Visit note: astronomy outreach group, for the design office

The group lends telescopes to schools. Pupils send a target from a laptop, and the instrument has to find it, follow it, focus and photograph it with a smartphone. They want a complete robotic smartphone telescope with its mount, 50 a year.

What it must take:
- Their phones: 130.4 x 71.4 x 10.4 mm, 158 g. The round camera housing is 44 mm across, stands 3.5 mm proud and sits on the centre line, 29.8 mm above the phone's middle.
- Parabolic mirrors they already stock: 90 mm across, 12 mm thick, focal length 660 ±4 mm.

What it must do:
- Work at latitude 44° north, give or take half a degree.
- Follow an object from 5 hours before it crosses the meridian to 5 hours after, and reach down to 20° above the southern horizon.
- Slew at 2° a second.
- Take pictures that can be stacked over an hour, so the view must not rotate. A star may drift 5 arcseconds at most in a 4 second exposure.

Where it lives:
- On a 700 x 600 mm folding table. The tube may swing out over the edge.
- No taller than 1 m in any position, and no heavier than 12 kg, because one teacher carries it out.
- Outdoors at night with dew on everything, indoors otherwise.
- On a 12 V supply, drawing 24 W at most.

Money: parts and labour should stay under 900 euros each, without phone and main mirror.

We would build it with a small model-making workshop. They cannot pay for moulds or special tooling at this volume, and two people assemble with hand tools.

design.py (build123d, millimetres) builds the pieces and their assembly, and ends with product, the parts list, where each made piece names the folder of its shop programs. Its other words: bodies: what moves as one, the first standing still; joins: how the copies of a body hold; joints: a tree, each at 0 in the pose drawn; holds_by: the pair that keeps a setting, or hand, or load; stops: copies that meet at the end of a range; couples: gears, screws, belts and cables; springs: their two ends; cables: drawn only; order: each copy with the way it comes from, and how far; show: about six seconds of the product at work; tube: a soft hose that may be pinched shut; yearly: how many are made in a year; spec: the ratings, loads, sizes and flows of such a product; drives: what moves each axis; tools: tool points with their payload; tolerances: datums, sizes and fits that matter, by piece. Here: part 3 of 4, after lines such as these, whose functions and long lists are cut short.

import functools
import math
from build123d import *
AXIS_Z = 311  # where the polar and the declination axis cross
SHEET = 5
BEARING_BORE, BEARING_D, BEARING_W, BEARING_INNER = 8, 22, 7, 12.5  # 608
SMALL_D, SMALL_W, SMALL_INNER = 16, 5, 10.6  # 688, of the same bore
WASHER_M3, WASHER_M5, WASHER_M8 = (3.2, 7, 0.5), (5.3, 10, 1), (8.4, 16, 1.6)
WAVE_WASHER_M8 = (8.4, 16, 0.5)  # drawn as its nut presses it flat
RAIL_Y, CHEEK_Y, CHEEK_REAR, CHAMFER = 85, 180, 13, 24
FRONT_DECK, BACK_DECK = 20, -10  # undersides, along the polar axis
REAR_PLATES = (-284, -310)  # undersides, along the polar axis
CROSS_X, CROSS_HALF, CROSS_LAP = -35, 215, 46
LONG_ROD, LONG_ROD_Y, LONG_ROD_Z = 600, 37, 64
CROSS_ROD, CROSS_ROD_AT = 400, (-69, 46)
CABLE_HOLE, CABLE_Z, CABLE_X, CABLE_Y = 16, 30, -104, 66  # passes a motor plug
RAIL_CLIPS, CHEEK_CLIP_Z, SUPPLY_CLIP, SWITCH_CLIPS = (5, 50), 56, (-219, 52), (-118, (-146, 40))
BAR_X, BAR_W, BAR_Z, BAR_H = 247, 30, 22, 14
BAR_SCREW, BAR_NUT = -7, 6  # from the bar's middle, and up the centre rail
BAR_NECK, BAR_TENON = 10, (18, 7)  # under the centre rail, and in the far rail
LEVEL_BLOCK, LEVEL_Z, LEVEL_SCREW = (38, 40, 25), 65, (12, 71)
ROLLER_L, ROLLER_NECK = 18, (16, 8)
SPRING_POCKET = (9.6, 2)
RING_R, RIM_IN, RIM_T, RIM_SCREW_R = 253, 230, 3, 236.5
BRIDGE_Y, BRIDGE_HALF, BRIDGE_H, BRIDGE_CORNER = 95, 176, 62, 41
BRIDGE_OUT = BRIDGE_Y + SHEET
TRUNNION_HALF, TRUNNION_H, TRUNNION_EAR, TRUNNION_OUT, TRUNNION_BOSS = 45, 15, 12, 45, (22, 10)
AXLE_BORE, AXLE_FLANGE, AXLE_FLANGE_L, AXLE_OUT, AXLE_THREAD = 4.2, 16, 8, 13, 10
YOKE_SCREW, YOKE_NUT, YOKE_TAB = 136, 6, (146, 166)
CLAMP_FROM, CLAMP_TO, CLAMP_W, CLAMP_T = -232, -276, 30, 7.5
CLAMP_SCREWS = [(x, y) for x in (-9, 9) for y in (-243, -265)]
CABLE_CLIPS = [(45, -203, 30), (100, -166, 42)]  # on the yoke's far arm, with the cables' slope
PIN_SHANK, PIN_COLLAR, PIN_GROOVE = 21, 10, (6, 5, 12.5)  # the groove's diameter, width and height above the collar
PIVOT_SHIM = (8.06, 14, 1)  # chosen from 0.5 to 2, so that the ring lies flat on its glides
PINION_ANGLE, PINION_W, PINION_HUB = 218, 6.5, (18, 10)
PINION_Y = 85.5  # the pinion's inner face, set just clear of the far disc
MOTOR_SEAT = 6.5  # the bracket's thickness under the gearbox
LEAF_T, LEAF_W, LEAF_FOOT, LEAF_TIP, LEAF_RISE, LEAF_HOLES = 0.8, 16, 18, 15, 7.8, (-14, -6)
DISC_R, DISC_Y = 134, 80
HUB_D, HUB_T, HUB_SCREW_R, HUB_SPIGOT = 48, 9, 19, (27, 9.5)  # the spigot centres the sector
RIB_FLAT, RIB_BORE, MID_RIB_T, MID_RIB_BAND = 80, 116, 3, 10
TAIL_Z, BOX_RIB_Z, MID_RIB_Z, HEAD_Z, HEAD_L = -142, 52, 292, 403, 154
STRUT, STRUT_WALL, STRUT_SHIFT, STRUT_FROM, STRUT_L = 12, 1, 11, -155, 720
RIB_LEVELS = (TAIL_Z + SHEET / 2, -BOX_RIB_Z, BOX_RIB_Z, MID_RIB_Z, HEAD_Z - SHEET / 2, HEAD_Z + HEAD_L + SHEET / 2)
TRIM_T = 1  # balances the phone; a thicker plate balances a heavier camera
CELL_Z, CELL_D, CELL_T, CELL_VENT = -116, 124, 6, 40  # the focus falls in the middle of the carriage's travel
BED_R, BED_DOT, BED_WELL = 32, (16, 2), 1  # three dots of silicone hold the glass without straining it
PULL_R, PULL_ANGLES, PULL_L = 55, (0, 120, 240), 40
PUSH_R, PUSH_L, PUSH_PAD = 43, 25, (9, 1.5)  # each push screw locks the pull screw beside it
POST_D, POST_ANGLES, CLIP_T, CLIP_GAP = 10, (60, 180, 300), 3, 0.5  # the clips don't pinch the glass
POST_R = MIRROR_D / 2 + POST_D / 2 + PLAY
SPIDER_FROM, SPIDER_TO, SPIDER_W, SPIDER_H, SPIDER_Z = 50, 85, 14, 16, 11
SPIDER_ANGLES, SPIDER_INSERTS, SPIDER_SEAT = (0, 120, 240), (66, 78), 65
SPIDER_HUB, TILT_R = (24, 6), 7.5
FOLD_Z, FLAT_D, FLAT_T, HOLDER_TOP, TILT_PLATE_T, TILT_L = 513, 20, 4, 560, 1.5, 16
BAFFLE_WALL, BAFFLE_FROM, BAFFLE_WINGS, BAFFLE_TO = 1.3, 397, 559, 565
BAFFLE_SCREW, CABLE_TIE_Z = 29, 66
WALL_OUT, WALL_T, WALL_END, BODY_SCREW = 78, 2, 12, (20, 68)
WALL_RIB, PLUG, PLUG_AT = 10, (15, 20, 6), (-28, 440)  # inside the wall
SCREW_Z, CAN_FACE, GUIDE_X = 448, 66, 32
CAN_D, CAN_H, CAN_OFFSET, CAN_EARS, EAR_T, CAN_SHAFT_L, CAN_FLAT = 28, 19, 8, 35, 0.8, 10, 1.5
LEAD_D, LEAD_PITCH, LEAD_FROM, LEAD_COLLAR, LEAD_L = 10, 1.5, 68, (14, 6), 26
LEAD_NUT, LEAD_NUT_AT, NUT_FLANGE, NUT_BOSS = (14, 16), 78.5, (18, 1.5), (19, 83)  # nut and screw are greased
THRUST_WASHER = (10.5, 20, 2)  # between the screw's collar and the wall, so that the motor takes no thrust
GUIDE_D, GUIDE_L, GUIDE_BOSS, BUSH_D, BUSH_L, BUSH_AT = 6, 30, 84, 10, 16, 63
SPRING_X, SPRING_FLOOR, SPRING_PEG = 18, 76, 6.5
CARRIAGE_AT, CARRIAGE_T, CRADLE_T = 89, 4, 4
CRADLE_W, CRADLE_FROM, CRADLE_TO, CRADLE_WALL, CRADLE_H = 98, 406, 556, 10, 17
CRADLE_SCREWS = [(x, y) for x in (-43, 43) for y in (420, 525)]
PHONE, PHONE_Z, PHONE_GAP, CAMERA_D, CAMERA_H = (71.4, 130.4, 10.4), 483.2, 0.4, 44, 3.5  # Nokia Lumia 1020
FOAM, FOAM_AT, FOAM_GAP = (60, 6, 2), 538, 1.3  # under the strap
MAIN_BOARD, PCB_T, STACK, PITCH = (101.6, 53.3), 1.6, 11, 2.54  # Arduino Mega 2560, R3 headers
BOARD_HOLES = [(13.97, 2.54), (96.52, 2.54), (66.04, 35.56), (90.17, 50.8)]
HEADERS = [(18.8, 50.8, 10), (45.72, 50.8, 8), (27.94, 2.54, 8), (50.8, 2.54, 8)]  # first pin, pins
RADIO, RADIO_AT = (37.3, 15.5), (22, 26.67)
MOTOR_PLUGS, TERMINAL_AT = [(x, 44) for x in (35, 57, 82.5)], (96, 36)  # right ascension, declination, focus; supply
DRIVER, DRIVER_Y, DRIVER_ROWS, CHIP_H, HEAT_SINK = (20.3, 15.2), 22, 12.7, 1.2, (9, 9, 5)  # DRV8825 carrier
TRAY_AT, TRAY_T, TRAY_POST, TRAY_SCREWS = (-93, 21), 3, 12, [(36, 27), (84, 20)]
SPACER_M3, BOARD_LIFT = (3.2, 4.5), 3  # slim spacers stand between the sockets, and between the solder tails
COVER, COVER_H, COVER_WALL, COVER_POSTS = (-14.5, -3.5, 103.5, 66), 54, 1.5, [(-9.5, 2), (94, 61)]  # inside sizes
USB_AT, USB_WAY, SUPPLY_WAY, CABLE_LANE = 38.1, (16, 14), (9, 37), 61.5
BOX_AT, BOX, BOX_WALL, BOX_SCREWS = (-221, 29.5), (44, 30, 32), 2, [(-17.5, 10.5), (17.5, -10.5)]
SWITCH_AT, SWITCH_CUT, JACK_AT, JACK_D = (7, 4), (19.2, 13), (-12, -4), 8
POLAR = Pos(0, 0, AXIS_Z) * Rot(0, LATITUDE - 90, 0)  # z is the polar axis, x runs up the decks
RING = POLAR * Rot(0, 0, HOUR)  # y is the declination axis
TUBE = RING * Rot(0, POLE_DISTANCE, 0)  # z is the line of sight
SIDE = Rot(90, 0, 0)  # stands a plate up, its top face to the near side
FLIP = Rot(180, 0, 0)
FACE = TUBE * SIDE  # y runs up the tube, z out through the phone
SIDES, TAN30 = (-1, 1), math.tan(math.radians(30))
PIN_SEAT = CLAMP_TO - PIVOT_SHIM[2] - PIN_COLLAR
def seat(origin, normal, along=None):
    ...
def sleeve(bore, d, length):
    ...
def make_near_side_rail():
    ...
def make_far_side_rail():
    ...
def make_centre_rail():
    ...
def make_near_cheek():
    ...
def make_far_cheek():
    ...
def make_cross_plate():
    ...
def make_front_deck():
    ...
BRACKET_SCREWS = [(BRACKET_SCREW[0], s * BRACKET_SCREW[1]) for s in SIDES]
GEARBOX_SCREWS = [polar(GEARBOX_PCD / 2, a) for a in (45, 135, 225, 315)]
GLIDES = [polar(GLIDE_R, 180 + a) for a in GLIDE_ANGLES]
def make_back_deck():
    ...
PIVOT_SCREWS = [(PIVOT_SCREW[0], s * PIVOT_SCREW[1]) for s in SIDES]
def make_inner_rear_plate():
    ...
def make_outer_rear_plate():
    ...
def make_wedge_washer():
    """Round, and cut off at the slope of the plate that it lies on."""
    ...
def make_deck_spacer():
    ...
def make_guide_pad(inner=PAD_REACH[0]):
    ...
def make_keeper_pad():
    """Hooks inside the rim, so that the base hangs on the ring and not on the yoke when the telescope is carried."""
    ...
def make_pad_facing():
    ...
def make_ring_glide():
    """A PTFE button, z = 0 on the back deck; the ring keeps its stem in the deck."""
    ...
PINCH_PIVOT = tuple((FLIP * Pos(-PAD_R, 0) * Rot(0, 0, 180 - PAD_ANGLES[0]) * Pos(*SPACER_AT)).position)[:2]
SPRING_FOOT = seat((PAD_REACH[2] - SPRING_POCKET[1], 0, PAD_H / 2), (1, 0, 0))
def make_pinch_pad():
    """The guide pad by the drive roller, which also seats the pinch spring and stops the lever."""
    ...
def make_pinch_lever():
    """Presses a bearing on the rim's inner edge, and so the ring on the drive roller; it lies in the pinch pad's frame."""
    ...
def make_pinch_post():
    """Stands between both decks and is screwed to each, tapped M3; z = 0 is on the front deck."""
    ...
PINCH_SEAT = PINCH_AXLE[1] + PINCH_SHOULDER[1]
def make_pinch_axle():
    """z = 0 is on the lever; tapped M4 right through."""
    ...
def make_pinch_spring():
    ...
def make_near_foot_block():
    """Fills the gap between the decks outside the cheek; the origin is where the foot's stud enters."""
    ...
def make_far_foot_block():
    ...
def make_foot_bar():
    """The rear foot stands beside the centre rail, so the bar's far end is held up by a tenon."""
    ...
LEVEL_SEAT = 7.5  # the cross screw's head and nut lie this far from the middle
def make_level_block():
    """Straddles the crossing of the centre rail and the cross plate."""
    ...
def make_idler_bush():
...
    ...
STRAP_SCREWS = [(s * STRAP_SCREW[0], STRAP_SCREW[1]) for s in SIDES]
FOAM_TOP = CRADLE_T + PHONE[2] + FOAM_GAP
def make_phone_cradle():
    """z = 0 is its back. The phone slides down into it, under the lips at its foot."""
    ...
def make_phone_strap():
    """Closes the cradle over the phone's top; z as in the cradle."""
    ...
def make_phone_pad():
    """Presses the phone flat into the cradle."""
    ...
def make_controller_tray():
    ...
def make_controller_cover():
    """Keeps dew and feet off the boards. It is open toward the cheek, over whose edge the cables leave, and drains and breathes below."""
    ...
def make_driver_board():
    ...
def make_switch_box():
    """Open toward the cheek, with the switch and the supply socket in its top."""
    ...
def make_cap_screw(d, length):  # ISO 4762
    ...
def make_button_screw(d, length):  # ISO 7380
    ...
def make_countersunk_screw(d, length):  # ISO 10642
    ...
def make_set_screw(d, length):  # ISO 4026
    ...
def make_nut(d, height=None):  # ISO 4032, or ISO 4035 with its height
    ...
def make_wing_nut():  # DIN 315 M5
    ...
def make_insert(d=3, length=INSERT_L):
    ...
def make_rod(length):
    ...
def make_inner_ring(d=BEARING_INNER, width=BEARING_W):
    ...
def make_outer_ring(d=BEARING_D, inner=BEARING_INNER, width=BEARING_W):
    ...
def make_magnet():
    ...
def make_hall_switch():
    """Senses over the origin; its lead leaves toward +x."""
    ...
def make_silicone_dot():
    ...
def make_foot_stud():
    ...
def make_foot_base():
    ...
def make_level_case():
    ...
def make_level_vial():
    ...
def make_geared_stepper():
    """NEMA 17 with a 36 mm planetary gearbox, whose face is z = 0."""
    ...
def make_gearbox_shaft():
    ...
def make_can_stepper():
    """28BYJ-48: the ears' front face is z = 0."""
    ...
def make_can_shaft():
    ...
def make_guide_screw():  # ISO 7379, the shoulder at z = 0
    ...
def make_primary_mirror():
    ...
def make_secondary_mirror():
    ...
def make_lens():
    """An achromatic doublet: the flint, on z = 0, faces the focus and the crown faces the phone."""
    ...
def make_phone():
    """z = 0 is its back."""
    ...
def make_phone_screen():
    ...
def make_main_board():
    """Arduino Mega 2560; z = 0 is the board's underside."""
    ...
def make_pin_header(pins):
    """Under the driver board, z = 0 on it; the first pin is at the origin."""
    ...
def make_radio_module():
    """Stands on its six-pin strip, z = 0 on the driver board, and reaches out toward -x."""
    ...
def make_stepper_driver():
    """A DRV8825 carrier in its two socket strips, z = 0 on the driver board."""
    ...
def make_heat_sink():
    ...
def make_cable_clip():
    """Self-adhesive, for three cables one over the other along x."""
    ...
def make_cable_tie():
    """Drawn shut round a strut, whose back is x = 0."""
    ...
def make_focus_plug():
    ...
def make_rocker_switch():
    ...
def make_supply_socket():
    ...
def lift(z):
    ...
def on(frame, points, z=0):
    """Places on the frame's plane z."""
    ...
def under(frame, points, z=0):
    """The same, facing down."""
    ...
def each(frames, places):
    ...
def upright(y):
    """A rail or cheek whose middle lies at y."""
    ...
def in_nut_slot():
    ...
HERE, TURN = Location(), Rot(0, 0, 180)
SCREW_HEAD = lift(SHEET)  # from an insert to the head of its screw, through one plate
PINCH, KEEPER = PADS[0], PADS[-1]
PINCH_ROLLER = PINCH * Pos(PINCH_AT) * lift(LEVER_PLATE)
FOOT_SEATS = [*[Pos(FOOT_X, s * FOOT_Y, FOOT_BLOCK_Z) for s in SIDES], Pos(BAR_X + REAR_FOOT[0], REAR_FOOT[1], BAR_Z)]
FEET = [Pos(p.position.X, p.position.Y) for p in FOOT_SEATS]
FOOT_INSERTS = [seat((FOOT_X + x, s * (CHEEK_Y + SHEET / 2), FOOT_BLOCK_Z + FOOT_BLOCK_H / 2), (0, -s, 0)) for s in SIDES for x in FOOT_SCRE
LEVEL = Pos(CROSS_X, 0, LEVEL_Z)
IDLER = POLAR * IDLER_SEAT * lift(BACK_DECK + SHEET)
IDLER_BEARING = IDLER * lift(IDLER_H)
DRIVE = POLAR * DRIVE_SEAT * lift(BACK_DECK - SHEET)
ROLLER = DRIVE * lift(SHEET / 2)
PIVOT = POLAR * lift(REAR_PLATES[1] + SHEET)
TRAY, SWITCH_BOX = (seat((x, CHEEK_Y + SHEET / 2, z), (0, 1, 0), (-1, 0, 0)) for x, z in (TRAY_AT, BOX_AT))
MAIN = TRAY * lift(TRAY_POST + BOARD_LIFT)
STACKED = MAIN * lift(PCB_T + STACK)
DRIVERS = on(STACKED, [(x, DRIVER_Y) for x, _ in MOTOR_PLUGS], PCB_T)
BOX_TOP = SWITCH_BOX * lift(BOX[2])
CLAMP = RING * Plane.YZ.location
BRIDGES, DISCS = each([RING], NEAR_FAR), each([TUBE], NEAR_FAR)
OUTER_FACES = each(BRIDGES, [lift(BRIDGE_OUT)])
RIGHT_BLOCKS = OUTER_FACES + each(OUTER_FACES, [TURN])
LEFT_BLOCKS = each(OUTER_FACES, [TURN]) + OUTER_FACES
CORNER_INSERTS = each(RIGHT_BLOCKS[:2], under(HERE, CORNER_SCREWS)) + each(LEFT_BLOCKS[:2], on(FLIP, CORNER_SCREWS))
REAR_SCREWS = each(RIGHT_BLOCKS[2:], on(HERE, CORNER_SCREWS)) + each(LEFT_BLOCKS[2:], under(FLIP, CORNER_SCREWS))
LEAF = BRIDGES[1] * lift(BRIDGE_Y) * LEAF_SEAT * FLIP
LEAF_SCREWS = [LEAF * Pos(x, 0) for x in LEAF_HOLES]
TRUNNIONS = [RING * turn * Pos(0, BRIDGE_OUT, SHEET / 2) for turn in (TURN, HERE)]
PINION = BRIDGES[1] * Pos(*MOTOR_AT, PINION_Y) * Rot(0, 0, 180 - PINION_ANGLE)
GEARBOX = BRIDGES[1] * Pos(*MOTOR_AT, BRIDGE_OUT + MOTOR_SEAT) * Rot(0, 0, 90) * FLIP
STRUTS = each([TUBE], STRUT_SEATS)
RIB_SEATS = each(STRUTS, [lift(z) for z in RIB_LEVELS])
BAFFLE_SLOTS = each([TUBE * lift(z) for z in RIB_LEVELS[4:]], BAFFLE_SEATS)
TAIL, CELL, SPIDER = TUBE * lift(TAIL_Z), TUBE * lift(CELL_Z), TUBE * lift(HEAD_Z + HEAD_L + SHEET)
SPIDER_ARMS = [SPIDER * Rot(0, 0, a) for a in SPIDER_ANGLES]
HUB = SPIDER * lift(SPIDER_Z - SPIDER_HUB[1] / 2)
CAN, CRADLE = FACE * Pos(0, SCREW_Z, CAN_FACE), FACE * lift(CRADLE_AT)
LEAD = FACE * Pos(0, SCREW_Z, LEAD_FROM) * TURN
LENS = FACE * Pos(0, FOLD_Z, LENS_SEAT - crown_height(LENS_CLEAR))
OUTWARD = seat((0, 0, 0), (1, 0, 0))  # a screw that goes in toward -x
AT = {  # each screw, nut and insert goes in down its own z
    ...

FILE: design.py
    "Ring glide": on(POLAR, GLIDES, BACK_DECK + SHEET),
    "Base clip": [seat((SUPPLY_CLIP[0], CHEEK_Y + SHEET / 2, SUPPLY_CLIP[1]), (0, 1, 0), (0, 0, 1)),
                  *[seat((x, CHEEK_Y - SHEET / 2, CHEEK_CLIP_Z), (0, -1, 0), (0, 0, -1)) for x in (CABLE_X, SWITCH_CLIPS[0])],
                  *[seat((x, RAIL_Y - SHEET / 2, CABLE_Z), (0, -1, 0), (1, 0, 0)) for x in RAIL_CLIPS],
                  seat((SWITCH_CLIPS[1][0], RAIL_Y - SHEET / 2, SWITCH_CLIPS[1][1]), (0, -1, 0), (-1, 0, 0))],
    "Foot block insert": FOOT_INSERTS,
    "Foot block screw": each(FOOT_INSERTS, [SCREW_HEAD]),
    "Foot insert": each(FOOT_SEATS, [FLIP]),
    "Foot lock nut": each(FOOT_SEATS, [FLIP]),
    "Foot stud": FEET,
    "Foot pad": FEET,
    "Foot bar screw": [Pos(BAR_X + BAR_SCREW, 0, BAR_Z) * FLIP],
    "Foot bar nut": [Pos(BAR_X + BAR_SCREW, 0, BAR_Z + BAR_NECK + BAR_NUT) * Rot(0, 0, 90)],
    "Level screw": [seat((CROSS_X + LEVEL_SEAT, *LEVEL_SCREW), (1, 0, 0))],
    "Level nut": [seat((CROSS_X - LEVEL_SEAT, *LEVEL_SCREW), (-1, 0, 0), (0, 1, 0))],
    "Idler bolt": [IDLER_BEARING * lift(BEARING_W)],
    "Idler washer": [IDLER * FLIP * lift(SHEET)],
    "Idler nut": [IDLER * FLIP * lift(SHEET + WASHER_M8[2])],
    "Roller gearbox screw": on(DRIVE, GEARBOX_SCREWS, SHEET),
    "Roller set screw, thread lock": [ROLLER * Pos(ROLLER_NECK[0] / 2, 0, ROLLER_SET_SCREW) * OUTWARD],
    "Bracket screw": under(DRIVE, BRACKET_SCREWS),
    "Bracket nut": on(DRIVE, BRACKET_SCREWS, 2 * SHEET),
    "Pivot block insert": under(PIVOT, PIVOT_SCREWS),
    "Pivot block screw": under(PIVOT, PIVOT_SCREWS, -SHEET),
    # controller
    "Tray insert": under(TRAY, TRAY_SCREWS) + on(TRAY, BOARD_HOLES, TRAY_POST) + on(TRAY, COVER_POSTS, COVER_H),
    "Tray screw": under(TRAY, TRAY_SCREWS, -SHEET),
    "Cover screw": on(TRAY, COVER_POSTS, COVER_H + COVER_WALL),
    "Short spacer": on(TRAY, BOARD_HOLES, TRAY_POST),
    "Board spacer": on(STACKED, BOARD_HOLES, -STACK),
    "Board screw": on(STACKED, BOARD_HOLES, PCB_T),
    "Pin header": on(STACKED, [(x, y) for x, y, _ in HEADERS[1:]]),
    "Stepper driver": DRIVERS,
    "Heat sink": each(DRIVERS, [lift(STACK + PCB_T + CHIP_H)]),
    "Box insert": under(SWITCH_BOX, BOX_SCREWS),
    "Box screw": under(SWITCH_BOX, BOX_SCREWS, -SHEET),
    "Socket nut": under(BOX_TOP, [JACK_AT], -BOX_WALL),
    # ring
    "Rim screw": under(RING, RIM_SCREWS, -SHEET / 2),
    "Rim nut": on(RING, RIM_SCREWS, SHEET / 2 + RIM_T),
    "Ring magnet": on(RING, HOUR_MAGNETS, -SHEET / 2),
    "Yoke screw": on(RING, [(0, s * YOKE_SCREW) for s in SIDES], SHEET / 2),
    "Yoke nut": under(RING, [(0, s * YOKE_SCREW) for s in SIDES], -SHEET / 2 - YOKE_NUT),
    "Cable clip": [CLAMP * Pos(x, y, -SHEET / 2) * Rot(0, 0, slant) * FLIP for x, y, slant in CABLE_CLIPS],
    "Pivot clamp": [CLAMP, RING * TURN * Plane.YZ.location],
    "Clamp screw": on(CLAMP, CLAMP_SCREWS, CLAMP_T),

    "Clamp nut": under(CLAMP, CLAMP_SCREWS, -CLAMP_T),
    "Disc shoe": each(BRIDGES, [lift(BRIDGE_Y) * FLIP, lift(BRIDGE_Y) * TURN * FLIP]),
    "Right corner block": RIGHT_BLOCKS[:2],
    "Left corner block": LEFT_BLOCKS[:2],
    "Right rear block": RIGHT_BLOCKS[2:],
    "Corner insert": CORNER_INSERTS,
    "Corner screw": each(CORNER_INSERTS, [lift(SHEET + SHOE_SEAT)]),
    "Rear screw": each(REAR_SCREWS, [lift(CORNER_SEAT)]),
    "Rear nut": each(REAR_SCREWS, [FLIP * lift(SHEET + SHOE_SEAT)]),
    "Stop screw": on(OUTER_FACES[1], [STOP_AT]),
    "Leaf screw": each(LEAF_SCREWS, [lift(LEAF_T)]),
    "Leaf nut": each(LEAF_SCREWS, [FLIP * lift(SHEET)]),
    "Trunnion block": TRUNNIONS,
    "Trunnion insert": each(TRUNNIONS, under(HERE, TRUNNION_INSERTS)),
    "Trunnion foot screw": each(TRUNNIONS, under(HERE, TRUNNION_INSERTS, -SHEET)),
    "Trunnion ear screw": each(OUTER_FACES, on(HERE, TRUNNION_SCREWS, TRUNNION_EAR)),
    "Trunnion nut": each(OUTER_FACES, under(HERE, TRUNNION_SCREWS, -SHEET)),
    "Stub axle": each(BRIDGES, [lift(DISC_Y)]),
    "Axle washer": OUTER_FACES,
    "Axle nut": each(OUTER_FACES, [lift(WAVE_WASHER_M8[2])]),
    "Axle inner ring": each(BRIDGES, [lift(DISC_Y - BEARING_W)]),
    "Pinion gearbox screw": on(GEARBOX, GEARBOX_SCREWS, MOTOR_SEAT),
    "Pinion set screw, thread lock": [PINION * Pos(PINION_HUB[0] / 2, 0, PINION_SET_SCREW) * OUTWARD],
    # tube
    "Disc": each(DISCS, [lift(DISC_Y)]),
    "Bearing hub": each(DISCS, [lift(DISC_Y - HUB_T)]),
    "Axle outer ring": each(DISCS, [lift(DISC_Y - BEARING_W)]),
    "Hub insert": each(DISCS, on(HERE, HUB_SCREWS, DISC_Y)),
    "Hub screw": on(DISCS[0], HUB_SCREWS, DISC_Y + SHEET),
    "Sector hub screw": on(DISCS[1], HUB_SCREWS, DISC_Y + 2 * SHEET),
    "Disc magnet": on(DISCS[1], POLE_MAGNETS, DISC_Y + SHEET),
    "Disc screw": each(DISCS, on(HERE, DISC_SCREWS, DISC_Y + SHEET)),
    "Disc nut": each(each([TUBE * lift(z) for z in RIB_LEVELS[1:3]], DISC_SEATS), [in_nut_slot()]),
    "Tie bar": on(DISCS[0], TIES, -DISC_Y),
    "Tie screw": on(DISCS[0], TIES, DISC_Y + SHEET) + on(DISCS[1], TIES[2:], DISC_Y + SHEET),
    "Sector screw": on(DISCS[1], TIES[:2], DISC_Y + 2 * SHEET),
    "Box rib": [TUBE * lift(z - SHEET / 2) for z in RIB_LEVELS[1:3]],
    "Head rib": [TUBE * lift(z - SHEET / 2) for z in RIB_LEVELS[4:]],
    "Strut": each(STRUTS, [lift(STRUT_FROM) * Rot(0, 0, -90)]),
    "Strut screw": each(RIB_SEATS, [Pos(STRUT_WALL, 0) * OUTWARD]),
    "Strut nut": each(RIB_SEATS, [in_nut_slot()]),
    "Cable tie": [STRUTS[0] * lift(CABLE_TIE_Z)],
    "Weight screw": under(TAIL, WEIGHT_SCREWS),
    "Cell spring": on(TAIL, PULLS, SHEET),
    "Pull screw": under(TAIL, PULLS),
    "Pull nut": [CELL * Rot(0, 0, a) * Pos(PULL_R, 0, CELL_T) * Rot(0, 0, 30) for a in PULL_ANGLES],
    "Push screw": under(CELL, PUSHES, -PUSH_L),
    "Push pad": on(CELL, PUSHES),
    "Mirror bed": on(CELL, BEDS, CELL_T - BED_WELL),
    "Clip insert": on(CELL, POSTS, POST_H),
    "Mirror clip": [CELL * Rot(0, 0, a) * Pos(POST_R, 0, POST_H) for a in POST_ANGLES],
    "Clip screw": on(CELL, POSTS, POST_H + CLIP_T),
    "Spider block": SPIDER_ARMS,
    "Spider insert": under(SPIDER, SPIDER_SCREWS),
    "Spider screw": under(SPIDER, SPIDER_SCREWS, -SHEET),
    "Vane screw": each(SPIDER_ARMS, [Pos(SPIDER_SEAT, 0, SPIDER_Z) * OUTWARD]),
    "Holder insert": [TUBE * lift(HOLDER_TOP)],
    "Centre screw": [HUB * lift(SPIDER_HUB[1])],
    "Tilt screw": on(TUBE, TILTS, HOLDER_TOP + TILT_PLATE_T + TILT_L),
    "Baffle screw": each(BAFFLE_SLOTS, [Pos(BAFFLE_WALL, 0) * OUTWARD]),
    "Baffle nut": each(BAFFLE_SLOTS, [in_nut_slot()]),
    # focuser
    "Body insert": each([FACE], BODY_INSERTS) + under(FACE, EARS, CAN_FACE),
    "Body screw": each(each([FACE], BODY_INSERTS), [SCREW_HEAD]),
    "Ear washer": under(FACE, EARS, CAN_FACE - EAR_T),
    "Ear screw": under(FACE, EARS, CAN_FACE - EAR_T - WASHER_M3[2]),
    "Focus plug": [FACE * Rot(0, 60, 0) * Pos(*PLUG_AT, WALL_OUT - WALL_T) * FLIP],
    "Focus set screw, thread lock": [LEAD * seat((0, CAN_FLAT + 4, LEAD_SET_SCREW), (0, 1, 0))],
    "Focus spring": on(FACE, SPRINGS, SPRING_FLOOR),
    "Guide insert": under(FACE, GUIDES, GUIDE_BOSS),
    "Guide washer": under(FACE, GUIDES, GUIDE_BOSS),
    "Guide screw": under(FACE, GUIDES, GUIDE_BOSS - WASHER_M5[2]),
    "Cradle insert": under(CRADLE, CRADLE_SCREWS) + on(CRADLE, STRAP_SCREWS, CRADLE_WALL),
    "Cradle screw": under(FACE, CRADLE_SCREWS, CARRIAGE_AT),
    "Strap screw": on(CRADLE, STRAP_SCREWS, CRADLE_H),
}

if __name__ == "__main__":
    assembly = Compound(children=[
        upright(0) * make_centre_rail(),  # Centre rail-1
        upright(-RAIL_Y) * make_near_side_rail(),  # Near side rail-1
        upright(RAIL_Y) * make_far_side_rail(),  # Far side rail-1
        upright(-CHEEK_Y) * make_near_cheek(),  # Near cheek-1
        upright(CHEEK_Y) * make_far_cheek(),  # Far cheek-1
        Plane.YZ.offset(CROSS_X - SHEET / 2).location * make_cross_plate(),  # Cross plate-1
        POLAR * lift(FRONT_DECK) * make_front_deck(),  # Front deck-1
        POLAR * lift(BACK_DECK) * make_back_deck(),  # Back deck-1
        POLAR * lift(REAR_PLATES[0]) * make_inner_rear_plate(),  # Inner rear plate-1
        POLAR * lift(REAR_PLATES[1]) * make_outer_rear_plate(),  # Outer rear plate-1
        Pos(CROSS_ROD_AT[0], -CROSS_ROD / 2, CROSS_ROD_AT[1]) * SIDE * make_rod(CROSS_ROD),  # Cross rod-1
        *[p * make_nut(5) for p in AT["Cross rod nut"]],  # Cross rod nut
        *[p * make_wing_nut() for p in AT["Cross rod wing nut"]],  # Cross rod wing nut
        *[p * make_rod(LONG_ROD) for p in AT["Long rod"]],  # Long rod
        *[p * make_wedge_washer() for p in AT["Wedge washer"]],  # Wedge washer
        *[p * make_wing_nut() for p in AT["Long rod wing nut"]],  # Long rod wing nut
        *[p * make_nut(5) for p in AT["Long rod nut"]],  # Long rod nut
        *[p * make_deck_spacer() for p in AT["Deck spacer"]],  # Deck spacer
        *[p * make_cap_screw(3, 40) for p in AT["Deck screw"]],  # Deck screw
        *[p * make_nut(3) for p in AT["Deck nut"]],  # Deck nut
        *[p * make_cap_screw(3, 16) for p in AT["Deck lock screw"]],  # Deck lock screw
        *[p * make_nut(3) for p in AT["Deck lock nut"]],  # Deck lock nut
        *[p * make_guide_pad() for p in AT["Guide pad"]],  # Guide pad
        *[p * make_cap_screw(3, 20) for p in AT["Pad screw"]],  # Pad screw
        *[p * make_nut(3) for p in AT["Pad nut"]],  # Pad nut
        *[p * make_pad_facing() for p in AT["Pad facing"]],  # Pad facing
        KEEPER * make_keeper_pad(),  # Keeper pad-1
        *[p * make_insert() for p in AT["Keeper insert"]],  # Keeper insert
        *[p * make_cap_screw(3, 10) for p in AT["Keeper screw"]],  # Keeper screw
        PINCH * make_pinch_pad(),  # Pinch pad-1
        PINCH * SPRING_FOOT * make_pinch_spring(),  # Pinch spring-1
        PINCH * make_pinch_lever(),  # Pinch lever-1
        PINCH * Pos(*PINCH_PIVOT) * make_pinch_post(),  # Pinch post-1
        *[p * make_cap_screw(3, 12) for p in AT["Post screw"]],  # Post screw
        PINCH_ROLLER * make_pinch_axle(),  # Pinch axle-1
        PINCH_ROLLER * lift(PINCH_SEAT) * make_inner_ring(SMALL_INNER, SMALL_W),  # Pinch inner ring-1
        PINCH_ROLLER * lift(PINCH_SEAT) * make_outer_ring(SMALL_D, SMALL_INNER, SMALL_W),  # Pinch outer ring-1
        *[p * make_button_screw(4, 12) for p in AT["Pinch screw"]],  # Pinch screw
        *[p * make_hall_switch() for p in AT["Limit switch"]],  # Limit switch
        *[p * make_button_screw(3, 12) for p in AT["Switch screw"]],  # Switch screw
        *[p * make_nut(3) for p in AT["Switch nut"]],  # Switch nut
        *[p * make_ring_glide() for p in AT["Ring glide"]],  # Ring glide
        *[p * make_cable_clip() for p in AT["Base clip"]],  # Base clip
        FOOT_SEATS[0] * make_near_foot_block(),  # Near foot block-1
        FOOT_SEATS[1] * make_far_foot_block(),  # Far foot block-1
        *[p * make_insert() for p in AT["Foot block insert"]],  # Foot block insert
        *[p * make_cap_screw(3, 10) for p in AT["Foot block screw"]],  # Foot block screw
        Pos(BAR_X, 0, BAR_Z) * make_foot_bar(),  # Foot bar-1
        *[p * make_cap_screw(3, 20) for p in AT["Foot bar screw"]],  # Foot bar screw
        *[p * make_nut(3) for p in AT["Foot bar nut"]],  # Foot bar nut
        *[p * make_insert(6, 8) for p in AT["Foot insert"]],  # Foot insert
        *[p * make_nut(6, 3) for p in AT["Foot lock nut"]],  # Foot lock nut
        *[p * make_foot_stud() for p in AT["Foot stud"]],  # Foot stud
        *[p * make_foot_base() for p in AT["Foot pad"]],  # Foot pad
        LEVEL * make_level_block(),  # Level block-1
        *[p * make_cap_screw(3, 20) for p in AT["Level screw"]],  # Level screw
        *[p * make_nut(3) for p in AT["Level nut"]],  # Level nut
        LEVEL * lift(LEVEL_BLOCK[2]) * make_level_case(),  # Level case-1
        LEVEL * lift(LEVEL_BLOCK[2]) * make_level_vial(),  # Level vial-1
        IDLER * make_idler_bush(),  # Idler bush-1
        IDLER_BEARING * make_inner_ring(),  # Idler inner ring-1
        IDLER_BEARING * make_outer_ring(),  # Idler outer ring-1
        *[p * make_cap_screw(8, 25) for p in AT["Idler bolt"]],  # Idler bolt
        *[p * sleeve(*WASHER_M8) for p in AT["Idler washer"]],  # Idler washer
        *[p * make_nut(8) for p in AT["Idler nut"]],  # Idler nut
        DRIVE * make_roller_bracket(),  # Roller bracket-1
        DRIVE * make_geared_stepper(),  # Ascension motor-1
        DRIVE * make_gearbox_shaft(),  # Ascension motor shaft-1
        *[p * make_cap_screw(3, 10) for p in AT["Roller gearbox screw"]],  # Roller gearbox screw
        ROLLER * make_drive_roller(),  # Drive roller-1
        *[p * make_set_screw(4, 5) for p in AT["Roller set screw, thread lock"]],  # Roller set screw, thread lock
        *[p * make_cap_screw(3, 16) for p in AT["Bracket screw"]],  # Bracket screw
        *[p * make_nut(3) for p in AT["Bracket nut"]],  # Bracket nut
        PIVOT * make_pivot_block(),  # Pivot block-1
        POLAR * lift(PIN_SEAT - BEARING_W) * make_outer_ring(),  # Pivot outer ring-1
        *[p * make_insert() for p in AT["Pivot block insert"]],  # Pivot block insert
        *[p * make_cap_screw(3, 10) for p in AT["Pivot block screw"]],  # Pivot block screw

        TRAY * make_controller_tray(),  # Controller tray-1
        *[p * make_insert() for p in AT["Tray insert"]],  # Tray insert
        *[p * make_cap_screw(3, 10) for p in AT["Tray screw"]],  # Tray screw
        *[p * sleeve(*SPACER_M3, BOARD_LIFT) for p in AT["Short spacer"]],  # Short spacer
        MAIN * make_main_board(),  # Main board-1
        *[p * sleeve(*SPACER_M3, STACK) for p in AT["Board spacer"]],  # Board spacer
        STACKED * make_driver_board(),  # Driver board-1
        STACKED * Pos(*HEADERS[0][:2]) * make_pin_header(10),  # Long pin header-1
        *[p * make_pin_header(8) for p in AT["Pin header"]],  # Pin header
        STACKED * Pos(*RADIO_AT, PCB_T) * make_radio_module(),  # Radio module-1
        *[p * make_stepper_driver() for p in AT["Stepper driver"]],  # Stepper driver
        *[p * make_heat_sink() for p in AT["Heat sink"]],  # Heat sink
        *[p * make_cap_screw(3, 25) for p in AT["Board screw"]],  # Board screw
        TRAY * make_controller_cover(),  # Controller cover-1
        *[p * make_cap_screw(3, 8) for p in AT["Cover screw"]],  # Cover screw
        SWITCH_BOX * make_switch_box(),  # Switch box-1
        *[p * make_insert() for p in AT["Box insert"]],  # Box insert
        *[p * make_cap_screw(3, 10) for p in AT["Box screw"]],  # Box screw
        BOX_TOP * Pos(*SWITCH_AT) * make_rocker_switch(),  # Power switch-1
        BOX_TOP * Pos(*JACK_AT) * make_supply_socket(),  # Supply socket-1
        *[p * make_nut(8, 4) for p in AT["Socket nut"]],  # Socket nut

        RING * lift(-SHEET / 2) * make_split_ring(),  # Split ring-1
        RING * lift(SHEET / 2) * make_rim(),  # Rim-1
        *[p * make_button_screw(3, 16) for p in AT["Rim screw"]],  # Rim screw
        *[p * make_nut(3) for p in AT["Rim nut"]],  # Rim nut
        *[p * make_magnet() for p in AT["Ring magnet"]],  # Ring magnet
        CLAMP * Pos(0, -SHEET / 2, -SHEET / 2) * make_yoke(),  # Yoke-1
        *[p * make_cap_screw(3, 16) for p in AT["Yoke screw"]],  # Yoke screw
        *[p * make_nut(3) for p in AT["Yoke nut"]],  # Yoke nut
        *[p * make_cable_clip() for p in AT["Cable clip"]],  # Cable clip
        *[p * make_pivot_clamp() for p in AT["Pivot clamp"]],  # Pivot clamp
        *[p * make_cap_screw(3, 20) for p in AT["Clamp screw"]],  # Clamp screw
        *[p * make_nut(3) for p in AT["Clamp nut"]],  # Clamp nut
        RING * lift(PIN_SEAT) * make_pivot_pin(),  # Pivot pin-1
        RING * lift(PIN_SEAT + PIN_COLLAR) * sleeve(*PIVOT_SHIM),  # Pivot shim-1
        RING * lift(PIN_SEAT - BEARING_W) * make_inner_ring(),  # Pivot inner ring-1
        BRIDGES[0] * lift(BRIDGE_Y) * make_near_bridge(),  # Near bridge-1
        BRIDGES[1] * lift(BRIDGE_Y) * make_far_bridge(),  # Far bridge-1
        *[p * make_disc_shoe() for p in AT["Disc shoe"]],  # Disc shoe
        *[p * make_right_corner_block() for p in AT["Right corner block"]],  # Right corner block
        *[p * make_left_corner_block() for p in AT["Left corner block"]],  # Left corner block
        *[p * make_right_rear_block() for p in AT["Right rear block"]],  # Right rear block
        LEFT_BLOCKS[2] * make_left_rear_block(),  # Left rear block-1
        LEFT_BLOCKS[3] * make_motor_bracket(),  # Motor bracket-1
        *[p * make_insert() for p in AT["Corner insert"]],  # Corner insert
        *[p * make_cap_screw(3, 20) for p in AT["Corner screw"]],  # Corner screw
        *[p * make_cap_screw(3, 25) for p in AT["Rear screw"]],  # Rear screw
        *[p * make_nut(3) for p in AT["Rear nut"]],  # Rear nut
        BRIDGES[1] * Pos(*STOP_AT, BRIDGE_Y) * FLIP * make_stop_post(),  # Stop post-1
        *[p * make_button_screw(4, 12) for p in AT["Stop screw"]],  # Stop screw
        LEAF * make_drag_leaf(),  # Drag leaf-1
        LEAF * Pos(DRAG_X, 0, LEAF_RISE + LEAF_T) * make_drag_pad(),  # Drag pad-1
        *[p * make_button_screw(3, 10) for p in AT["Leaf screw"]],  # Leaf screw
        *[p * make_nut(3) for p in AT["Leaf nut"]],  # Leaf nut
        *[p * make_trunnion_block() for p in AT["Trunnion block"]],  # Trunnion block
        *[p * make_insert() for p in AT["Trunnion insert"]],  # Trunnion insert
        *[p * make_cap_screw(3, 10) for p in AT["Trunnion foot screw"]],  # Trunnion foot screw
        *[p * make_button_screw(3, 20) for p in AT["Trunnion ear screw"]],  # Trunnion ear screw
        *[p * make_nut(3) for p in AT["Trunnion nut"]],  # Trunnion nut
        *[p * make_stub_axle() for p in AT["Stub axle"]],  # Stub axle
        *[p * sleeve(*WAVE_WASHER_M8) for p in AT["Axle washer"]],  # Axle washer
        *[p * make_nut(8) for p in AT["Axle nut"]],  # Axle nut
        *[p * make_inner_ring() for p in AT["Axle inner ring"]],  # Axle inner ring
        GEARBOX * make_geared_stepper(),  # Declination motor-1
        PINION * lift(BRIDGE_OUT + MOTOR_SEAT - PINION_Y) * FLIP * make_gearbox_shaft(),  # Declination motor shaft-1
        *[p * make_button_screw(3, 12) for p in AT["Pinion gearbox screw"]],  # Pinion gearbox screw
        PINION * make_pinion(),  # Pinion-1
        *[p * make_set_screw(4, 6) for p in AT["Pinion set screw, thread lock"]],  # Pinion set screw, thread lock

        *[p * make_disc() for p in AT["Disc"]],  # Disc
        *[p * make_bearing_hub() for p in AT["Bearing hub"]],  # Bearing hub
        *[p * make_outer_ring() for p in AT["Axle outer ring"]],  # Axle outer ring
        *[p * make_insert() for p in AT["Hub insert"]],  # Hub insert
        *[p * make_button_screw(3, 10) for p in AT["Hub screw"]],  # Hub screw
        *[p * make_button_screw(3, 12) for p in AT["Disc screw"]],  # Disc screw
        *[p * make_nut_plate() for p in AT["Disc nut"]],  # Disc nut
        *[p * make_tie_bar() for p in AT["Tie bar"]],  # Tie bar
        *[p * make_button_screw(4, 12) for p in AT["Tie screw"]],  # Tie screw
        DISCS[1] * lift(DISC_Y + SHEET) * make_sector(),  # Sector-1
        *[p * make_button_screw(4, 20) for p in AT["Sector screw"]],  # Sector screw
        *[p * make_button_screw(3, 16) for p in AT["Sector hub screw"]],  # Sector hub screw
        *[p * make_magnet() for p in AT["Disc magnet"]],  # Disc magnet
        TAIL * make_tail_plate(),  # Tail plate-1
        *[p * make_box_rib() for p in AT["Box rib"]],  # Box rib
        TUBE * lift(MID_RIB_Z - MID_RIB_T / 2) * make_mid_rib(),  # Mid rib-1
        *[p * make_head_rib() for p in AT["Head rib"]],  # Head rib
        *[p * make_strut() for p in AT["Strut"]],  # Strut
        *[p * make_cap_screw(3, 8) for p in AT["Strut screw"]],  # Strut screw
        *[p * make_nut_plate() for p in AT["Strut nut"]],  # Strut nut
        *[p * make_cable_tie() for p in AT["Cable tie"]],  # Cable tie
        TAIL * lift(SHEET) * make_trim_plate(),  # Trim plate-1
        TAIL * lift(SHEET + TRIM_T) * make_balance_weight(),  # Balance weight-1
        *[p * make_cap_screw(4, 12) for p in AT["Weight screw"]],  # Weight screw
        CELL * make_mirror_cell(),  # Mirror cell-1
        *[p * make_cell_spring() for p in AT["Cell spring"]],  # Cell spring
        *[p * make_cap_screw(4, PULL_L) for p in AT["Pull screw"]],  # Pull screw
        *[p * make_nut(4) for p in AT["Pull nut"]],  # Pull nut
        *[p * make_set_screw(4, PUSH_L) for p in AT["Push screw"]],  # Push screw
        *[p * make_push_pad() for p in AT["Push pad"]],  # Push pad
        *[p * make_silicone_dot() for p in AT["Mirror bed"]],  # Mirror bed
        CELL * lift(MIRROR_SEAT) * make_primary_mirror(),  # Primary mirror-1
        *[p * make_insert() for p in AT["Clip insert"]],  # Clip insert
        *[p * make_mirror_clip() for p in AT["Mirror clip"]],  # Mirror clip
        *[p * make_cap_screw(3, 8) for p in AT["Clip screw"]],  # Clip screw
        *[p * make_spider_block() for p in AT["Spider block"]],  # Spider block
        *[p * make_insert() for p in AT["Spider insert"]],  # Spider insert
        *[p * make_cap_screw(3, 10) for p in AT["Spider screw"]],  # Spider screw
        *[p * make_cap_screw(3, 60) for p in AT["Vane screw"]],  # Vane screw
        HUB * make_spider_hub(),  # Spider hub-1
        *[p * make_cap_screw(3, 25) for p in AT["Centre screw"]],  # Centre screw
        *[p * make_cap_screw(3, TILT_L) for p in AT["Tilt screw"]],  # Tilt screw
        TUBE * lift(HOLDER_TOP) * make_tilt_plate(),  # Tilt plate-1
        TUBE * lift(FOLD_Z) * make_secondary_holder(),  # Secondary holder-1
        *[p * make_insert() for p in AT["Holder insert"]],  # Holder insert
        TUBE * lift(FOLD_Z) * make_secondary_mirror(),  # Secondary mirror-1
        TUBE * lift(BAFFLE_FROM) * make_light_baffle(),  # Light baffle-1
        *[p * make_cap_screw(3, 8) for p in AT["Baffle screw"]],  # Baffle screw
        *[p * make_nut(3) for p in AT["Baffle nut"]],  # Baffle nut

        FACE * make_focuser_body(),  # Focuser body-1
        *[p * make_insert() for p in AT["Body insert"]],  # Body insert
        *[p * make_button_screw(3, 10) for p in AT["Body screw"]],  # Body screw
        CAN * make_can_stepper(),  # Focus motor-1
        CAN * make_can_shaft(),  # Focus motor shaft-1
        *[p * sleeve(*WASHER_M3) for p in AT["Ear washer"]],  # Ear washer
        *[p * make_button_screw(3, 6) for p in AT["Ear screw"]],  # Ear screw
        *[p * make_focus_plug() for p in AT["Focus plug"]],  # Focus plug
        LEAD * make_focus_screw(),  # Focus screw-1
        *[p * make_set_screw(3, 4) for p in AT["Focus set screw, thread lock"]],  # Focus set screw, thread lock
        FACE * Pos(0, SCREW_Z, THRUST_AT) * sleeve(*THRUST_WASHER),  # Thrust washer-1
        FACE * Pos(*GUIDES[0], BUSH_AT) * sleeve(GUIDE_D, BUSH_D, BUSH_L),  # Guide bush-1
        FACE * Pos(*GUIDES[1], BUSH_AT) * make_slotted_bush(),  # Slotted bush-1
        *[p * make_focus_spring() for p in AT["Focus spring"]],  # Focus spring
        FACE * make_focus_carriage(),  # Focus carriage-1
        FACE * Pos(0, SCREW_Z, LEAD_NUT_AT) * make_focus_nut(),  # Focus nut-1
        *[p * make_insert(5, 8) for p in AT["Guide insert"]],  # Guide insert
        *[p * sleeve(*WASHER_M5) for p in AT["Guide washer"]],  # Guide washer
        *[p * make_guide_screw() for p in AT["Guide screw"]],  # Guide screw

        LENS * make_lens(),  # Eyepiece lens-1
        LENS * FLIP * make_lens_ring(),  # Lens ring-1
        CRADLE * make_phone_cradle(),  # Phone cradle-1
        *[p * make_insert() for p in AT["Cradle insert"]],  # Cradle insert
        *[p * make_button_screw(3, 10) for p in AT["Cradle screw"]],  # Cradle screw
        CRADLE * Pos(0, PHONE_Z, CRADLE_T) * make_phone(),  # Phone-1
        CRADLE * Pos(0, PHONE_Z, CRADLE_T) * make_phone_screen(),  # Phone screen-1
        CRADLE * make_phone_strap(),  # Phone strap-1
        CRADLE * Pos(0, FOAM_AT, FOAM_TOP) * FLIP * make_phone_pad(),  # Phone pad-1
        *[p * make_countersunk_screw(3, 12) for p in AT["Strap screw"]],  # Strap screw
    ])


# ================================================================ product
def point(frame, *xyz):
    return [round(v, 3) for v in (frame * Pos(*xyz)).position]


def way(frame, *xyz):
    return [round(v, 5) + 0 for v in ((frame * Pos(*xyz)).position - frame.position).normalized()]


def named(name, *numbers):
    """The copies of a piece: all, or those numbered."""
    return [f"{name}-{k}" for k in numbers or range(1, len(AT.get(name, [HERE])) + 1)]


def put(copies, direction=None, travel=30):
    return [{"put": copies, "from": direction, "travel": travel} if direction else {"put": copies}]


def fit(name, *numbers, side=(0, 0, 1), travel=30):
    """Brings copies in from their own side; those that come the same way share a step."""
    steps = {}
    for copy in named(name, *numbers):
        steps.setdefault(tuple(way(AT[name][int(copy.split("-")[-1]) - 1], *side)), []).append(copy)
    return [{"put": copies, "from": list(direction), "travel": travel} for direction, copies in steps.items()]


def aside(name, steps, direction=None, travel=30):
    """Builds a group aside, then brings it in."""
    return [{"group": name, "steps": steps}, *put([f"@{name}"], direction, travel)]


def moves(copies, frame, *path):
    """Brings copies in along straight moves in the frame, which are listed from their place outward."""
    return [{"put": copies, "path": [[round(v, 3) for v in (frame * Pos(*move)).position - frame.position] for move in path]}]


def fitted(copy, *steps):
    """A piece and the steps that go onto it."""
    return [*put([copy]), *[step for part in steps for step in part]]


def shared(copies, hosts, kind):
    """Joins copies to their hosts, an even share to each."""
    return [[copy, hosts[k * len(hosts) // len(copies)], kind] for k, copy in enumerate(copies)]


def made(material, finish, *names, **more):
    return {name: {"folder": name.lower().replace(" ", "_"), "material": material, "finish": finish, **more} for name in names}


def bought(article, *names, **more):
    return {name: {"bought": article, **more} for name in names}


def screws(article, *names):
    return bought(article, *names, finish="stainless steel")


def thread(male, d, pitch, start, end):
    return {"male": male, "d": d, "pitch": pitch, "from": list(start), "to": list(end)}


def lead(body, frame, *stations):
    """Stations of a cable, each a point and a heading in the frame."""
    return [[body, point(frame, *at), way(frame, *heading)] for at, heading in stations]


X, Y, Z = [1, 0, 0], [0, 1, 0], [0, 0, 1]
BACK, BELOW = (0, 0, -1), [0, 0, -1]
UP_SLOPE, POLE, FAR, SKY, OUT = way(POLAR, 1, 0, 0), way(POLAR, 0, 0, 1), way(RING, 0, 1, 0), way(TUBE, 0, 0, 1), way(FACE, 0, 0, 1)
NEAR, GROUND, IN, OFF_POLE = ([-v for v in direction] for direction in (FAR, SKY, OUT, POLE))


CONTROLLER = fitted("Controller tray-1", fit("Tray insert"), fit("Short spacer"), put(["Main board-1"], Y, 60), fit("Board spacer"),
                    aside("driver board", fitted("Driver board-1", put(["Long pin header-1", *named("Pin header")], [0, -1, 0]), put(["Radio module-1"], Y),
                                                 fit("Stepper driver"), fit("Heat sink")), Y, 40),
                    fit("Board screw"))
SWITCHES = fitted("Switch box-1", fit("Box insert"), put(["Supply socket-1"], Y), fit("Socket nut"), put(["Power switch-1"], Y))
CHEEKS = [fitted(f"{side} cheek-1",
                 aside(f"{side} foot".lower(), fitted(f"{side} foot block-1", fit("Foot block insert", 2 * k - 1, 2 * k), fit("Foot insert", k)), [0, s, 0]),
                 fit("Foot block screw", 2 * k - 1, 2 * k)) for k, side, s in ((1, "Near", -1), (2, "Far", 1))]
ROLLER_DRIVE = fitted("Roller bracket-1", put(["Ascension motor-1", "Ascension motor shaft-1"], OFF_POLE), fit("Roller gearbox screw"),
                      put(["Drive roller-1"], POLE), fit("Roller set screw, thread lock"))
PADDED_DECK = fitted("Front deck-1", fit("Guide pad"), put(["Pinch pad-1"], OFF_POLE), fit("Pad screw"), fit("Pad nut"), fit("Pad facing", 1, 2, 3, 4),
                     put(["Pinch spring-1"], way(PINCH, 1, 0, 0)), moves(["Pinch lever-1"], PINCH, (SPRING_POCKET[1] + 0.5, 0, 0), (0, 0, 30)),
                     put(["Pinch post-1"], OFF_POLE), fit("Post screw", 1))
BASE = fitted(
    "Centre rail-1", put(["Foot bar nut-1"], Y), aside("foot bar", fitted("Foot bar-1", fit("Foot insert", 3)), BELOW), fit("Foot bar screw"),
    put(["Cross rod-1"], Y, CROSS_ROD), fit("Cross rod nut", 1, 2, travel=210), fit("Cross rod wing nut", 1, 2, side=BACK, travel=140),
    put(["Near side rail-1"], [0, -1, 0], 130), put(["Far side rail-1"], Y, 130), fit("Cross rod wing nut", 3, 4, travel=130),
    fit("Cross rod nut", 3, side=BACK), fit("Cross rod wing nut", 6, side=BACK, travel=40),
    aside("near cheek", CHEEKS[0], [0, -1, 0]),
    aside("far cheek", CHEEKS[1] + aside("controller", CONTROLLER, Y) + fit("Tray screw") + aside("switches", SWITCHES, Y) + fit("Box screw"), Y),
    fit("Cross rod wing nut", 5), fit("Cross rod nut", 4), fit("Base clip"), put(["Cross plate-1"], Z, 80),
    aside("back deck", fitted("Back deck-1", fit("Ring glide"), put(["Idler bush-1"], POLE), put(["Idler inner ring-1", "Idler outer ring-1"], POLE),
                              fit("Idler bolt", travel=40), fit("Idler washer"), fit("Idler nut"),
                              aside("roller drive", ROLLER_DRIVE, OFF_POLE), fit("Bracket screw", travel=90), fit("Bracket nut"),
                              fit("Limit switch", 1), fit("Switch screw", 1, 2), fit("Switch nut", 1, 2)),
          UP_SLOPE, 160),
    put(named("Deck lock nut"), [0, -1, 0], 20), fit("Deck lock screw"),
    aside("front deck", PADDED_DECK, UP_SLOPE, 260),
    fit("Post screw", 2), put(["Deck spacer-1"], [0, -1, 0], 70), fit("Deck screw", travel=50), fit("Deck nut"),
    put(["Inner rear plate-1", "Outer rear plate-1"], UP_SLOPE, 130),
    put(named("Long rod"), X, LONG_ROD), fit("Wedge washer", travel=120), fit("Long rod wing nut"), fit("Long rod nut", travel=100),
    aside("level", fitted("Level block-1", fit("Level nut"), put(["Level case-1", "Level vial-1"], Z)), Z),
    [{"put": ["Level screw-1"], "path": [[40, 0, 0], [0, 0, 60]]}],
    fit("Foot lock nut"), put(named("Foot stud") + named("Foot pad"), BELOW, 40))

MIRROR_END = fitted(
    "Tail plate-1", put(["Trim plate-1"], SKY), put(["Balance weight-1"], SKY), fit("Weight screw"), fit("Cell spring"),
    aside("cell", fitted("Mirror cell-1", fit("Clip insert"), fit("Push pad", side=BACK), fit("Pull nut"),
                         [{"put": named("Mirror bed"), "in_place": "poured"}], put(["Primary mirror-1"], SKY), fit("Mirror clip"), fit("Clip screw")), SKY),
    fit("Pull screw", travel=50), fit("Push screw", travel=40))
SECONDARY = fitted("Secondary holder-1", fit("Holder insert"), put(["Secondary mirror-1"], GROUND), put(["Tilt plate-1"], SKY))
HEAD_TOP = fitted(
    "Head rib-2", *[aside(f"spider block {k}", fitted(f"Spider block-{k}", fit("Spider insert", 2 * k - 1, 2 * k)), SKY) for k in (1, 2, 3)], fit("Spider screw"),
    put(["Spider hub-1"], SKY), fit("Vane screw", travel=90), fit("Tilt screw"), aside("secondary", SECONDARY, GROUND), fit("Centre screw"))
CARRIAGE = fitted(
    "Focus carriage-1", put(["Focus nut-1"], OUT), fit("Guide insert"), put(["Eyepiece lens-1"], IN), put(["Lens ring-1"], IN),
    aside("cradle", fitted("Phone cradle-1", fit("Cradle insert")), OUT), fit("Cradle screw"))
FOCUSER = fitted(
    "Focuser body-1", fit("Body insert"), put(["Thrust washer-1"], IN),
    aside("focus drive", put(["Focus motor-1", "Focus motor shaft-1"]) + put(["Focus screw-1"], OUT), IN, 40),
    fit("Ear washer"), fit("Ear screw"), put(["Focus plug-1"], IN, 60), fit("Focus spring"), aside("carriage", CARRIAGE, OUT, 40),
    fit("Guide washer"), put(["Guide bush-1", "Slotted bush-1"], IN), fit("Guide screw", travel=50), fit("Focus set screw, thread lock", travel=60))
# Each bearing is pressed on its loose axle or pin by the inner ring, and then into its hub or block by the outer ring.
DISC_SETS = [fitted(f"Disc-{k}", aside(f"hub {k}", fitted(
    f"Bearing hub-{k}", fit("Hub insert", 3 * k - 2, 3 * k - 1, 3 * k),
    aside(f"axle {k}", fitted(f"Stub axle-{k}", put([f"Axle outer ring-{k}", f"Axle inner ring-{k}"], inward)), outward)), inward, 40))
    for k, outward, inward in ((1, NEAR, FAR), (2, FAR, NEAR))]
OFF_STRUT = way(STRUTS[0], -1, 0, 0)
RIBS = [aside("mirror end", MIRROR_END, OFF_STRUT), *[put([rib], OFF_STRUT) for rib in (*named("Box rib"), "Mid rib-1", "Head rib-1")],
        aside("head top", HEAD_TOP, OFF_STRUT)]


def strut_joint(strut, rib):
    """A nut plate, and at once its screw; both are counted from 0."""
    k = strut * len(RIBS) + rib + 1
    return put(named("Strut nut", k), SKY if rib else GROUND, 12) + fit("Strut screw", k)


OPTICS = fitted(
    "Strut-1", *[steps + strut_joint(0, rib) for rib, steps in enumerate(RIBS)],
    *[fit("Strut", strut + 1, side=Y) + [step for rib in range(len(RIBS)) for step in strut_joint(strut, rib)] for strut in (1, 2, 3)],
    [{"put": named("Cable tie"), "in_place": "tied"}],
    aside("focuser", FOCUSER, OUT, 100), fit("Body screw"), put(named("Baffle nut"), SKY, 8), put(["Light baffle-1"], FAR, 120), fit("Baffle screw"),
    aside("near disc", DISC_SETS[0] + fit("Hub screw") + put(named("Tie bar"), FAR) + fit("Tie screw", 1, 2, 3, 4), NEAR, 170),
    aside("far disc", DISC_SETS[1] + put(["Sector-1"], FAR) + fit("Sector hub screw") + fit("Disc magnet"), FAR), fit("Tie screw", 5, 6), fit("Sector screw"),
    *[moves(named("Disc nut", k), TUBE, (0, 0, 12 * s), (0, 30 * side, 0)) + fit("Disc screw", screw)
      for k, screw, s, side in ((1, 1, -1, 1), (2, 3, -1, -1), (3, 2, 1, 1), (4, 4, 1, -1))])


def corner(copy, k, outward):
    """Front corner block k of the four, with its inserts and screws."""
    return aside(copy.lower(), fitted(copy, fit("Corner insert", 2 * k - 1, 2 * k)), outward) + fit("Corner screw", 2 * k - 1, 2 * k)


def bridge(copy, k, outward, *extras):
    """A bridge goes onto its axle with its shoes and front blocks; the trunnion block then covers the nut."""
    pair = (2 * k - 1, 2 * k)
    steps = fitted(copy, fit("Disc shoe", *pair), corner(f"Right corner block-{k}", k, outward), corner(f"Left corner block-{k}", k + 2, outward), *extras)
    return [*aside(copy.lower(), steps, outward, 40), *fit("Axle washer", k), *fit("Axle nut", k),
            *aside(f"trunnion {k}", fitted(f"Trunnion block-{k}", fit("Trunnion insert", *pair)), outward),
            *put(named("Trunnion nut", *pair), OFF_POLE, 150), *fit("Trunnion ear screw", *pair)]


BRIDGED = bridge("Near bridge-1", 1, NEAR) + bridge(
    "Far bridge-1", 2, FAR, put(["Stop post-1"], NEAR), fit("Stop screw"),
    aside("drag", fitted("Drag leaf-1", put(["Drag pad-1"], NEAR)), NEAR), fit("Leaf screw"), fit("Leaf nut"))
ACROSS = way(RING, 1, 0, 0)
PIVOT_SET = fitted("Pivot block-1", fit("Pivot block insert"),
                   aside("pin", fitted("Pivot pin-1", put(["Pivot outer ring-1", "Pivot inner ring-1"], OFF_POLE)), POLE), put(["Pivot shim-1"], POLE))
HORSESHOE = fitted(
    "Split ring-1", put(["Rim-1"], POLE), fit("Rim screw"), fit("Rim nut"), fit("Ring magnet", side=BACK),
    aside("yoke", fitted("Yoke-1", put(named("Yoke nut"), ACROSS), fit("Pivot clamp", 2), aside("pivot", PIVOT_SET, ACROSS), fit("Pivot clamp", 1),
                         fit("Clamp screw"), fit("Clamp nut"), fit("Cable clip")), OFF_POLE), fit("Yoke screw"))
PINION_DRIVE = fitted("Motor bracket-1", put(["Declination motor-1", "Declination motor shaft-1"], FAR), fit("Pinion gearbox screw"),
                      put(["Pinion-1"], NEAR), fit("Pinion set screw, thread lock"))
REAR_BLOCKS = [put(["Right rear block-1"], NEAR), put(["Right rear block-2"], FAR), put(["Left rear block-1"], NEAR), aside("pinion drive", PINION_DRIVE, FAR)]
MOUNT = [*HORSESHOE, *aside("tube", OPTICS + BRIDGED, POLE, 200), *fit("Trunnion foot screw"),
         *fit("Limit switch", 2), *put(named("Switch nut", 3, 4), OFF_POLE, 80), *fit("Switch screw", 3, 4),
         *[step for k, block in enumerate(REAR_BLOCKS, 1) for step in block + fit("Rear nut", 2 * k - 1, 2 * k) + fit("Rear screw", 2 * k - 1, 2 * k)]]
LOCKED_IN = [{"group": "keeper", "steps": fitted("Keeper pad-1", fit("Keeper insert"), fit("Pad facing", 5))},
             {"put": ["@keeper"], "turn": {"at": [0, 0, AXIS_Z], "axis": POLE, "angle": 25}, "from": POLE, "travel": 30}, *fit("Keeper screw"),
             {"group": "pinch roller", "steps": fitted("Pinch axle-1", put(["Pinch outer ring-1", "Pinch inner ring-1"], OFF_POLE))},
             *moves(["@pinch roller"], PINCH, (-18, 0, 0), (0, 0, -40)), *fit("Pinch screw")]
PHONE_IN = [*put(["Phone-1", "Phone screen-1"], SKY, 170), *aside("strap", fitted("Phone strap-1", put(["Phone pad-1"], IN)), OUT), *fit("Strap screw")]


def copies_in(steps):
    return [copy for step in steps for copy in (copies_in(step["steps"]) if "group" in step else step["put"]) if copy[0] != "@"]


ON_CARRIAGE = copies_in(CARRIAGE + PHONE_IN) + named("Guide screw") + named("Guide washer")
ON_FOCUS_SCREW = ["Focus screw-1", "Focus motor shaft-1", "Focus set screw, thread lock-1"]
ON_PINION = ["Pinion-1", "Declination motor shaft-1", "Pinion set screw, thread lock-1"]
ON_TUBE = [copy for copy in copies_in(OPTICS) if copy not in ON_CARRIAGE + ON_FOCUS_SCREW + named("Axle inner ring") + named("Stub axle")]
ON_PIVOT = ["Pivot block-1", "Pivot outer ring-1", *named("Pivot block insert")]
ON_RING = [copy for copy in copies_in(MOUNT) if copy not in ON_CARRIAGE + ON_FOCUS_SCREW + ON_PINION + ON_TUBE + ON_PIVOT]

PLUG_TOP, UNDER_ROOF = PCB_T + 9, PCB_T + 21


def off_board(plug, way_out, height=UNDER_ROOF):
    """From a plug on the driver board along under the cover's roof, to a place in the lane beside the boards."""
    x, y = way_out
    return lead("base", STACKED, ((*plug, PLUG_TOP), Z), ((plug[0] - 14, (plug[1] + y) / 2, height), (-1, 0.5, 0)), ((x + 14, y, height), (-1, 0, 0)),
                ((x, CABLE_LANE, height - 16), BACK))


def over_cheek(x, clip, height):
    """From the lane over the cheek's edge and down through a clip."""
    return (lead("base", TRAY, ((x, CABLE_LANE + 1, 0), BACK)) + lead("base", clip, ((-16, 0, height + 4), X))
            + clipped("base", [clip], height))


def clipped(body, clips, height):
    """Stations through clips, at this height in them."""
    return [station for clip in clips for station in lead(body, clip, ((0, 0, height), X))]


def to_yoke(x, height):
    """From the lane over the far cheek, along the far rail, round the slack loop at the rear pivot and up the yoke."""
    aside_by = height - 7
    through_holes = lead("base", HERE, ((CABLE_X, 148, CABLE_Z + aside_by), (0, -1, 0)), ((CABLE_X, RAIL_Y, CABLE_Z + aside_by), (0, -1, 0)),
                         ((CABLE_X + 22, CABLE_Y - aside_by, CABLE_Z), X), ((CROSS_X, CABLE_Y - aside_by, CABLE_Z), X))
    loop = lead("base", HERE, ((100, 72 - aside_by, CABLE_Z), (1, -0.1, 0.3)), ((156, 50 - aside_by, 86), (0.5, -0.6, 0.7)))
    return (over_cheek(x, AT["Base clip"][1], height) + through_holes + clipped("base", AT["Base clip"][3:5], height)
            + loop + lead("ring", RING, ((-12 - height, 10, -232), (0.4, 0.3, 0.85))) + clipped("ring", AT["Cable clip"], height))


def to_terminal(height, pole):
    """From the switch box's notch through its clip to one pole of the driver board's terminal."""
    x, y = TERMINAL_AT[0] + 4, TERMINAL_AT[1] + pole * PITCH
    return (clipped("base", AT["Base clip"][:1], height) + lead("base", AT["Base clip"][0], ((8, 0, height + 9), Z))
            + lead("base", STACKED, ((x, y, PCB_T + 3), (-1, 0, 0))))


GRAPHITE, GLOSS = "#4d5866 plastic", "#0b0b0c plastic"
GEARED_STEPPER = "geared stepper NEMA 17, 1.8 deg, 1.3 A, with planetary gearbox 27:1, 3 N m, shaft 8 mm"
CAN_STEPPER = "28BYJ-48 geared can stepper 12 V, 1:64, 200 ohm a phase"
FOOT, SMARTPHONE, BUBBLE = "levelling foot M6 x 30, ball joint, base 40", "Nokia Lumia 1020 smartphone", "circular bubble level 20 mm with flange"

product = {
    "name": "Robotic smartphone telescope",
    "yearly": 50,
    "pieces": {
        **made("acrylic", GLOSS, "Centre rail", "Near side rail", "Far side rail", "Near cheek", "Far cheek", "Cross plate", "Front deck", "Back deck",
               "Inner rear plate", "Outer rear plate", "Split ring", "Rim", "Yoke", "Near bridge", "Far bridge", "Disc",
               "Tail plate", "Box rib", "Mid rib", "Head rib"),
        **made("PETG", GRAPHITE, "Wedge washer", "Guide pad", "Keeper pad", "Pinch pad", "Pinch lever", "Foot bar", "Level block",
               "Roller bracket", "Controller tray", "Controller cover", "Switch box", "Pivot clamp", "Disc shoe", "Right corner block", "Left corner block",
               "Right rear block", "Left rear block", "Motor bracket", "Trunnion block", "Bearing hub", "Mirror cell", "Mirror clip", "Spider block",
               "Focus carriage", "Lens ring", "Phone cradle", "Phone strap"),
        **made("PETG", "#272d37 plastic", "Pivot block", "Deck spacer", "Near foot block", "Far foot block", "Focuser body", "Secondary holder"),
        **made("PETG", "#7d838b plastic", "Light baffle"),
        **made("acetal (POM)", "black plastic", "Sector"),
        **made("PTFE", "black plastic", "Ring glide"),
        **made("cork", "#9a7448 plastic", "Drag pad"),
        **made("foam", "black rubber", "Phone pad", "Pad facing"),
        **made("aluminium 6063-T6", "aluminium", "Strut"),
        **made("aluminium 6061-T6", "aluminium", "Idler bush", "Pinch post", "Stop post", "Pinion", "Spider hub"),
        **made("aluminium 6061-T6", "black anodised aluminium", "Tie bar"),
        **made("stainless steel 303", "stainless steel", "Pivot pin", "Drive roller", "Pinch axle"),
        **made("stainless steel 303", "stainless steel", "Strut nut", "Disc nut", folder="nut_plate"),
        **made("stainless spring steel 301", "stainless steel", "Drag leaf", flexible=True),
        **made("brass C360", "brass", "Slotted bush"),
        **made("stainless steel 303", "stainless steel", "Stub axle", threads=[thread(True, 8, 1.25, (0, 0, AXLE_END), (0, 0, AXLE_END - AXLE_THREAD))]),
        **made("stainless steel 303", "stainless steel", "Focus screw",
               threads=[thread(True, LEAD_D, LEAD_PITCH, (0, 0, LEAD_L), (0, 0, LEAD_COLLAR[1] + LEAD_RELIEF[1]))]),
        **made("brass C360", "brass", "Focus nut", threads=[thread(False, LEAD_D, LEAD_PITCH, (0, 0, 0), (0, 0, LEAD_NUT[1]))]),
        **made("stainless steel 304", "stainless steel", "Push pad", "Tilt plate", "Cell spring", "Focus spring", "Pinch spring"),
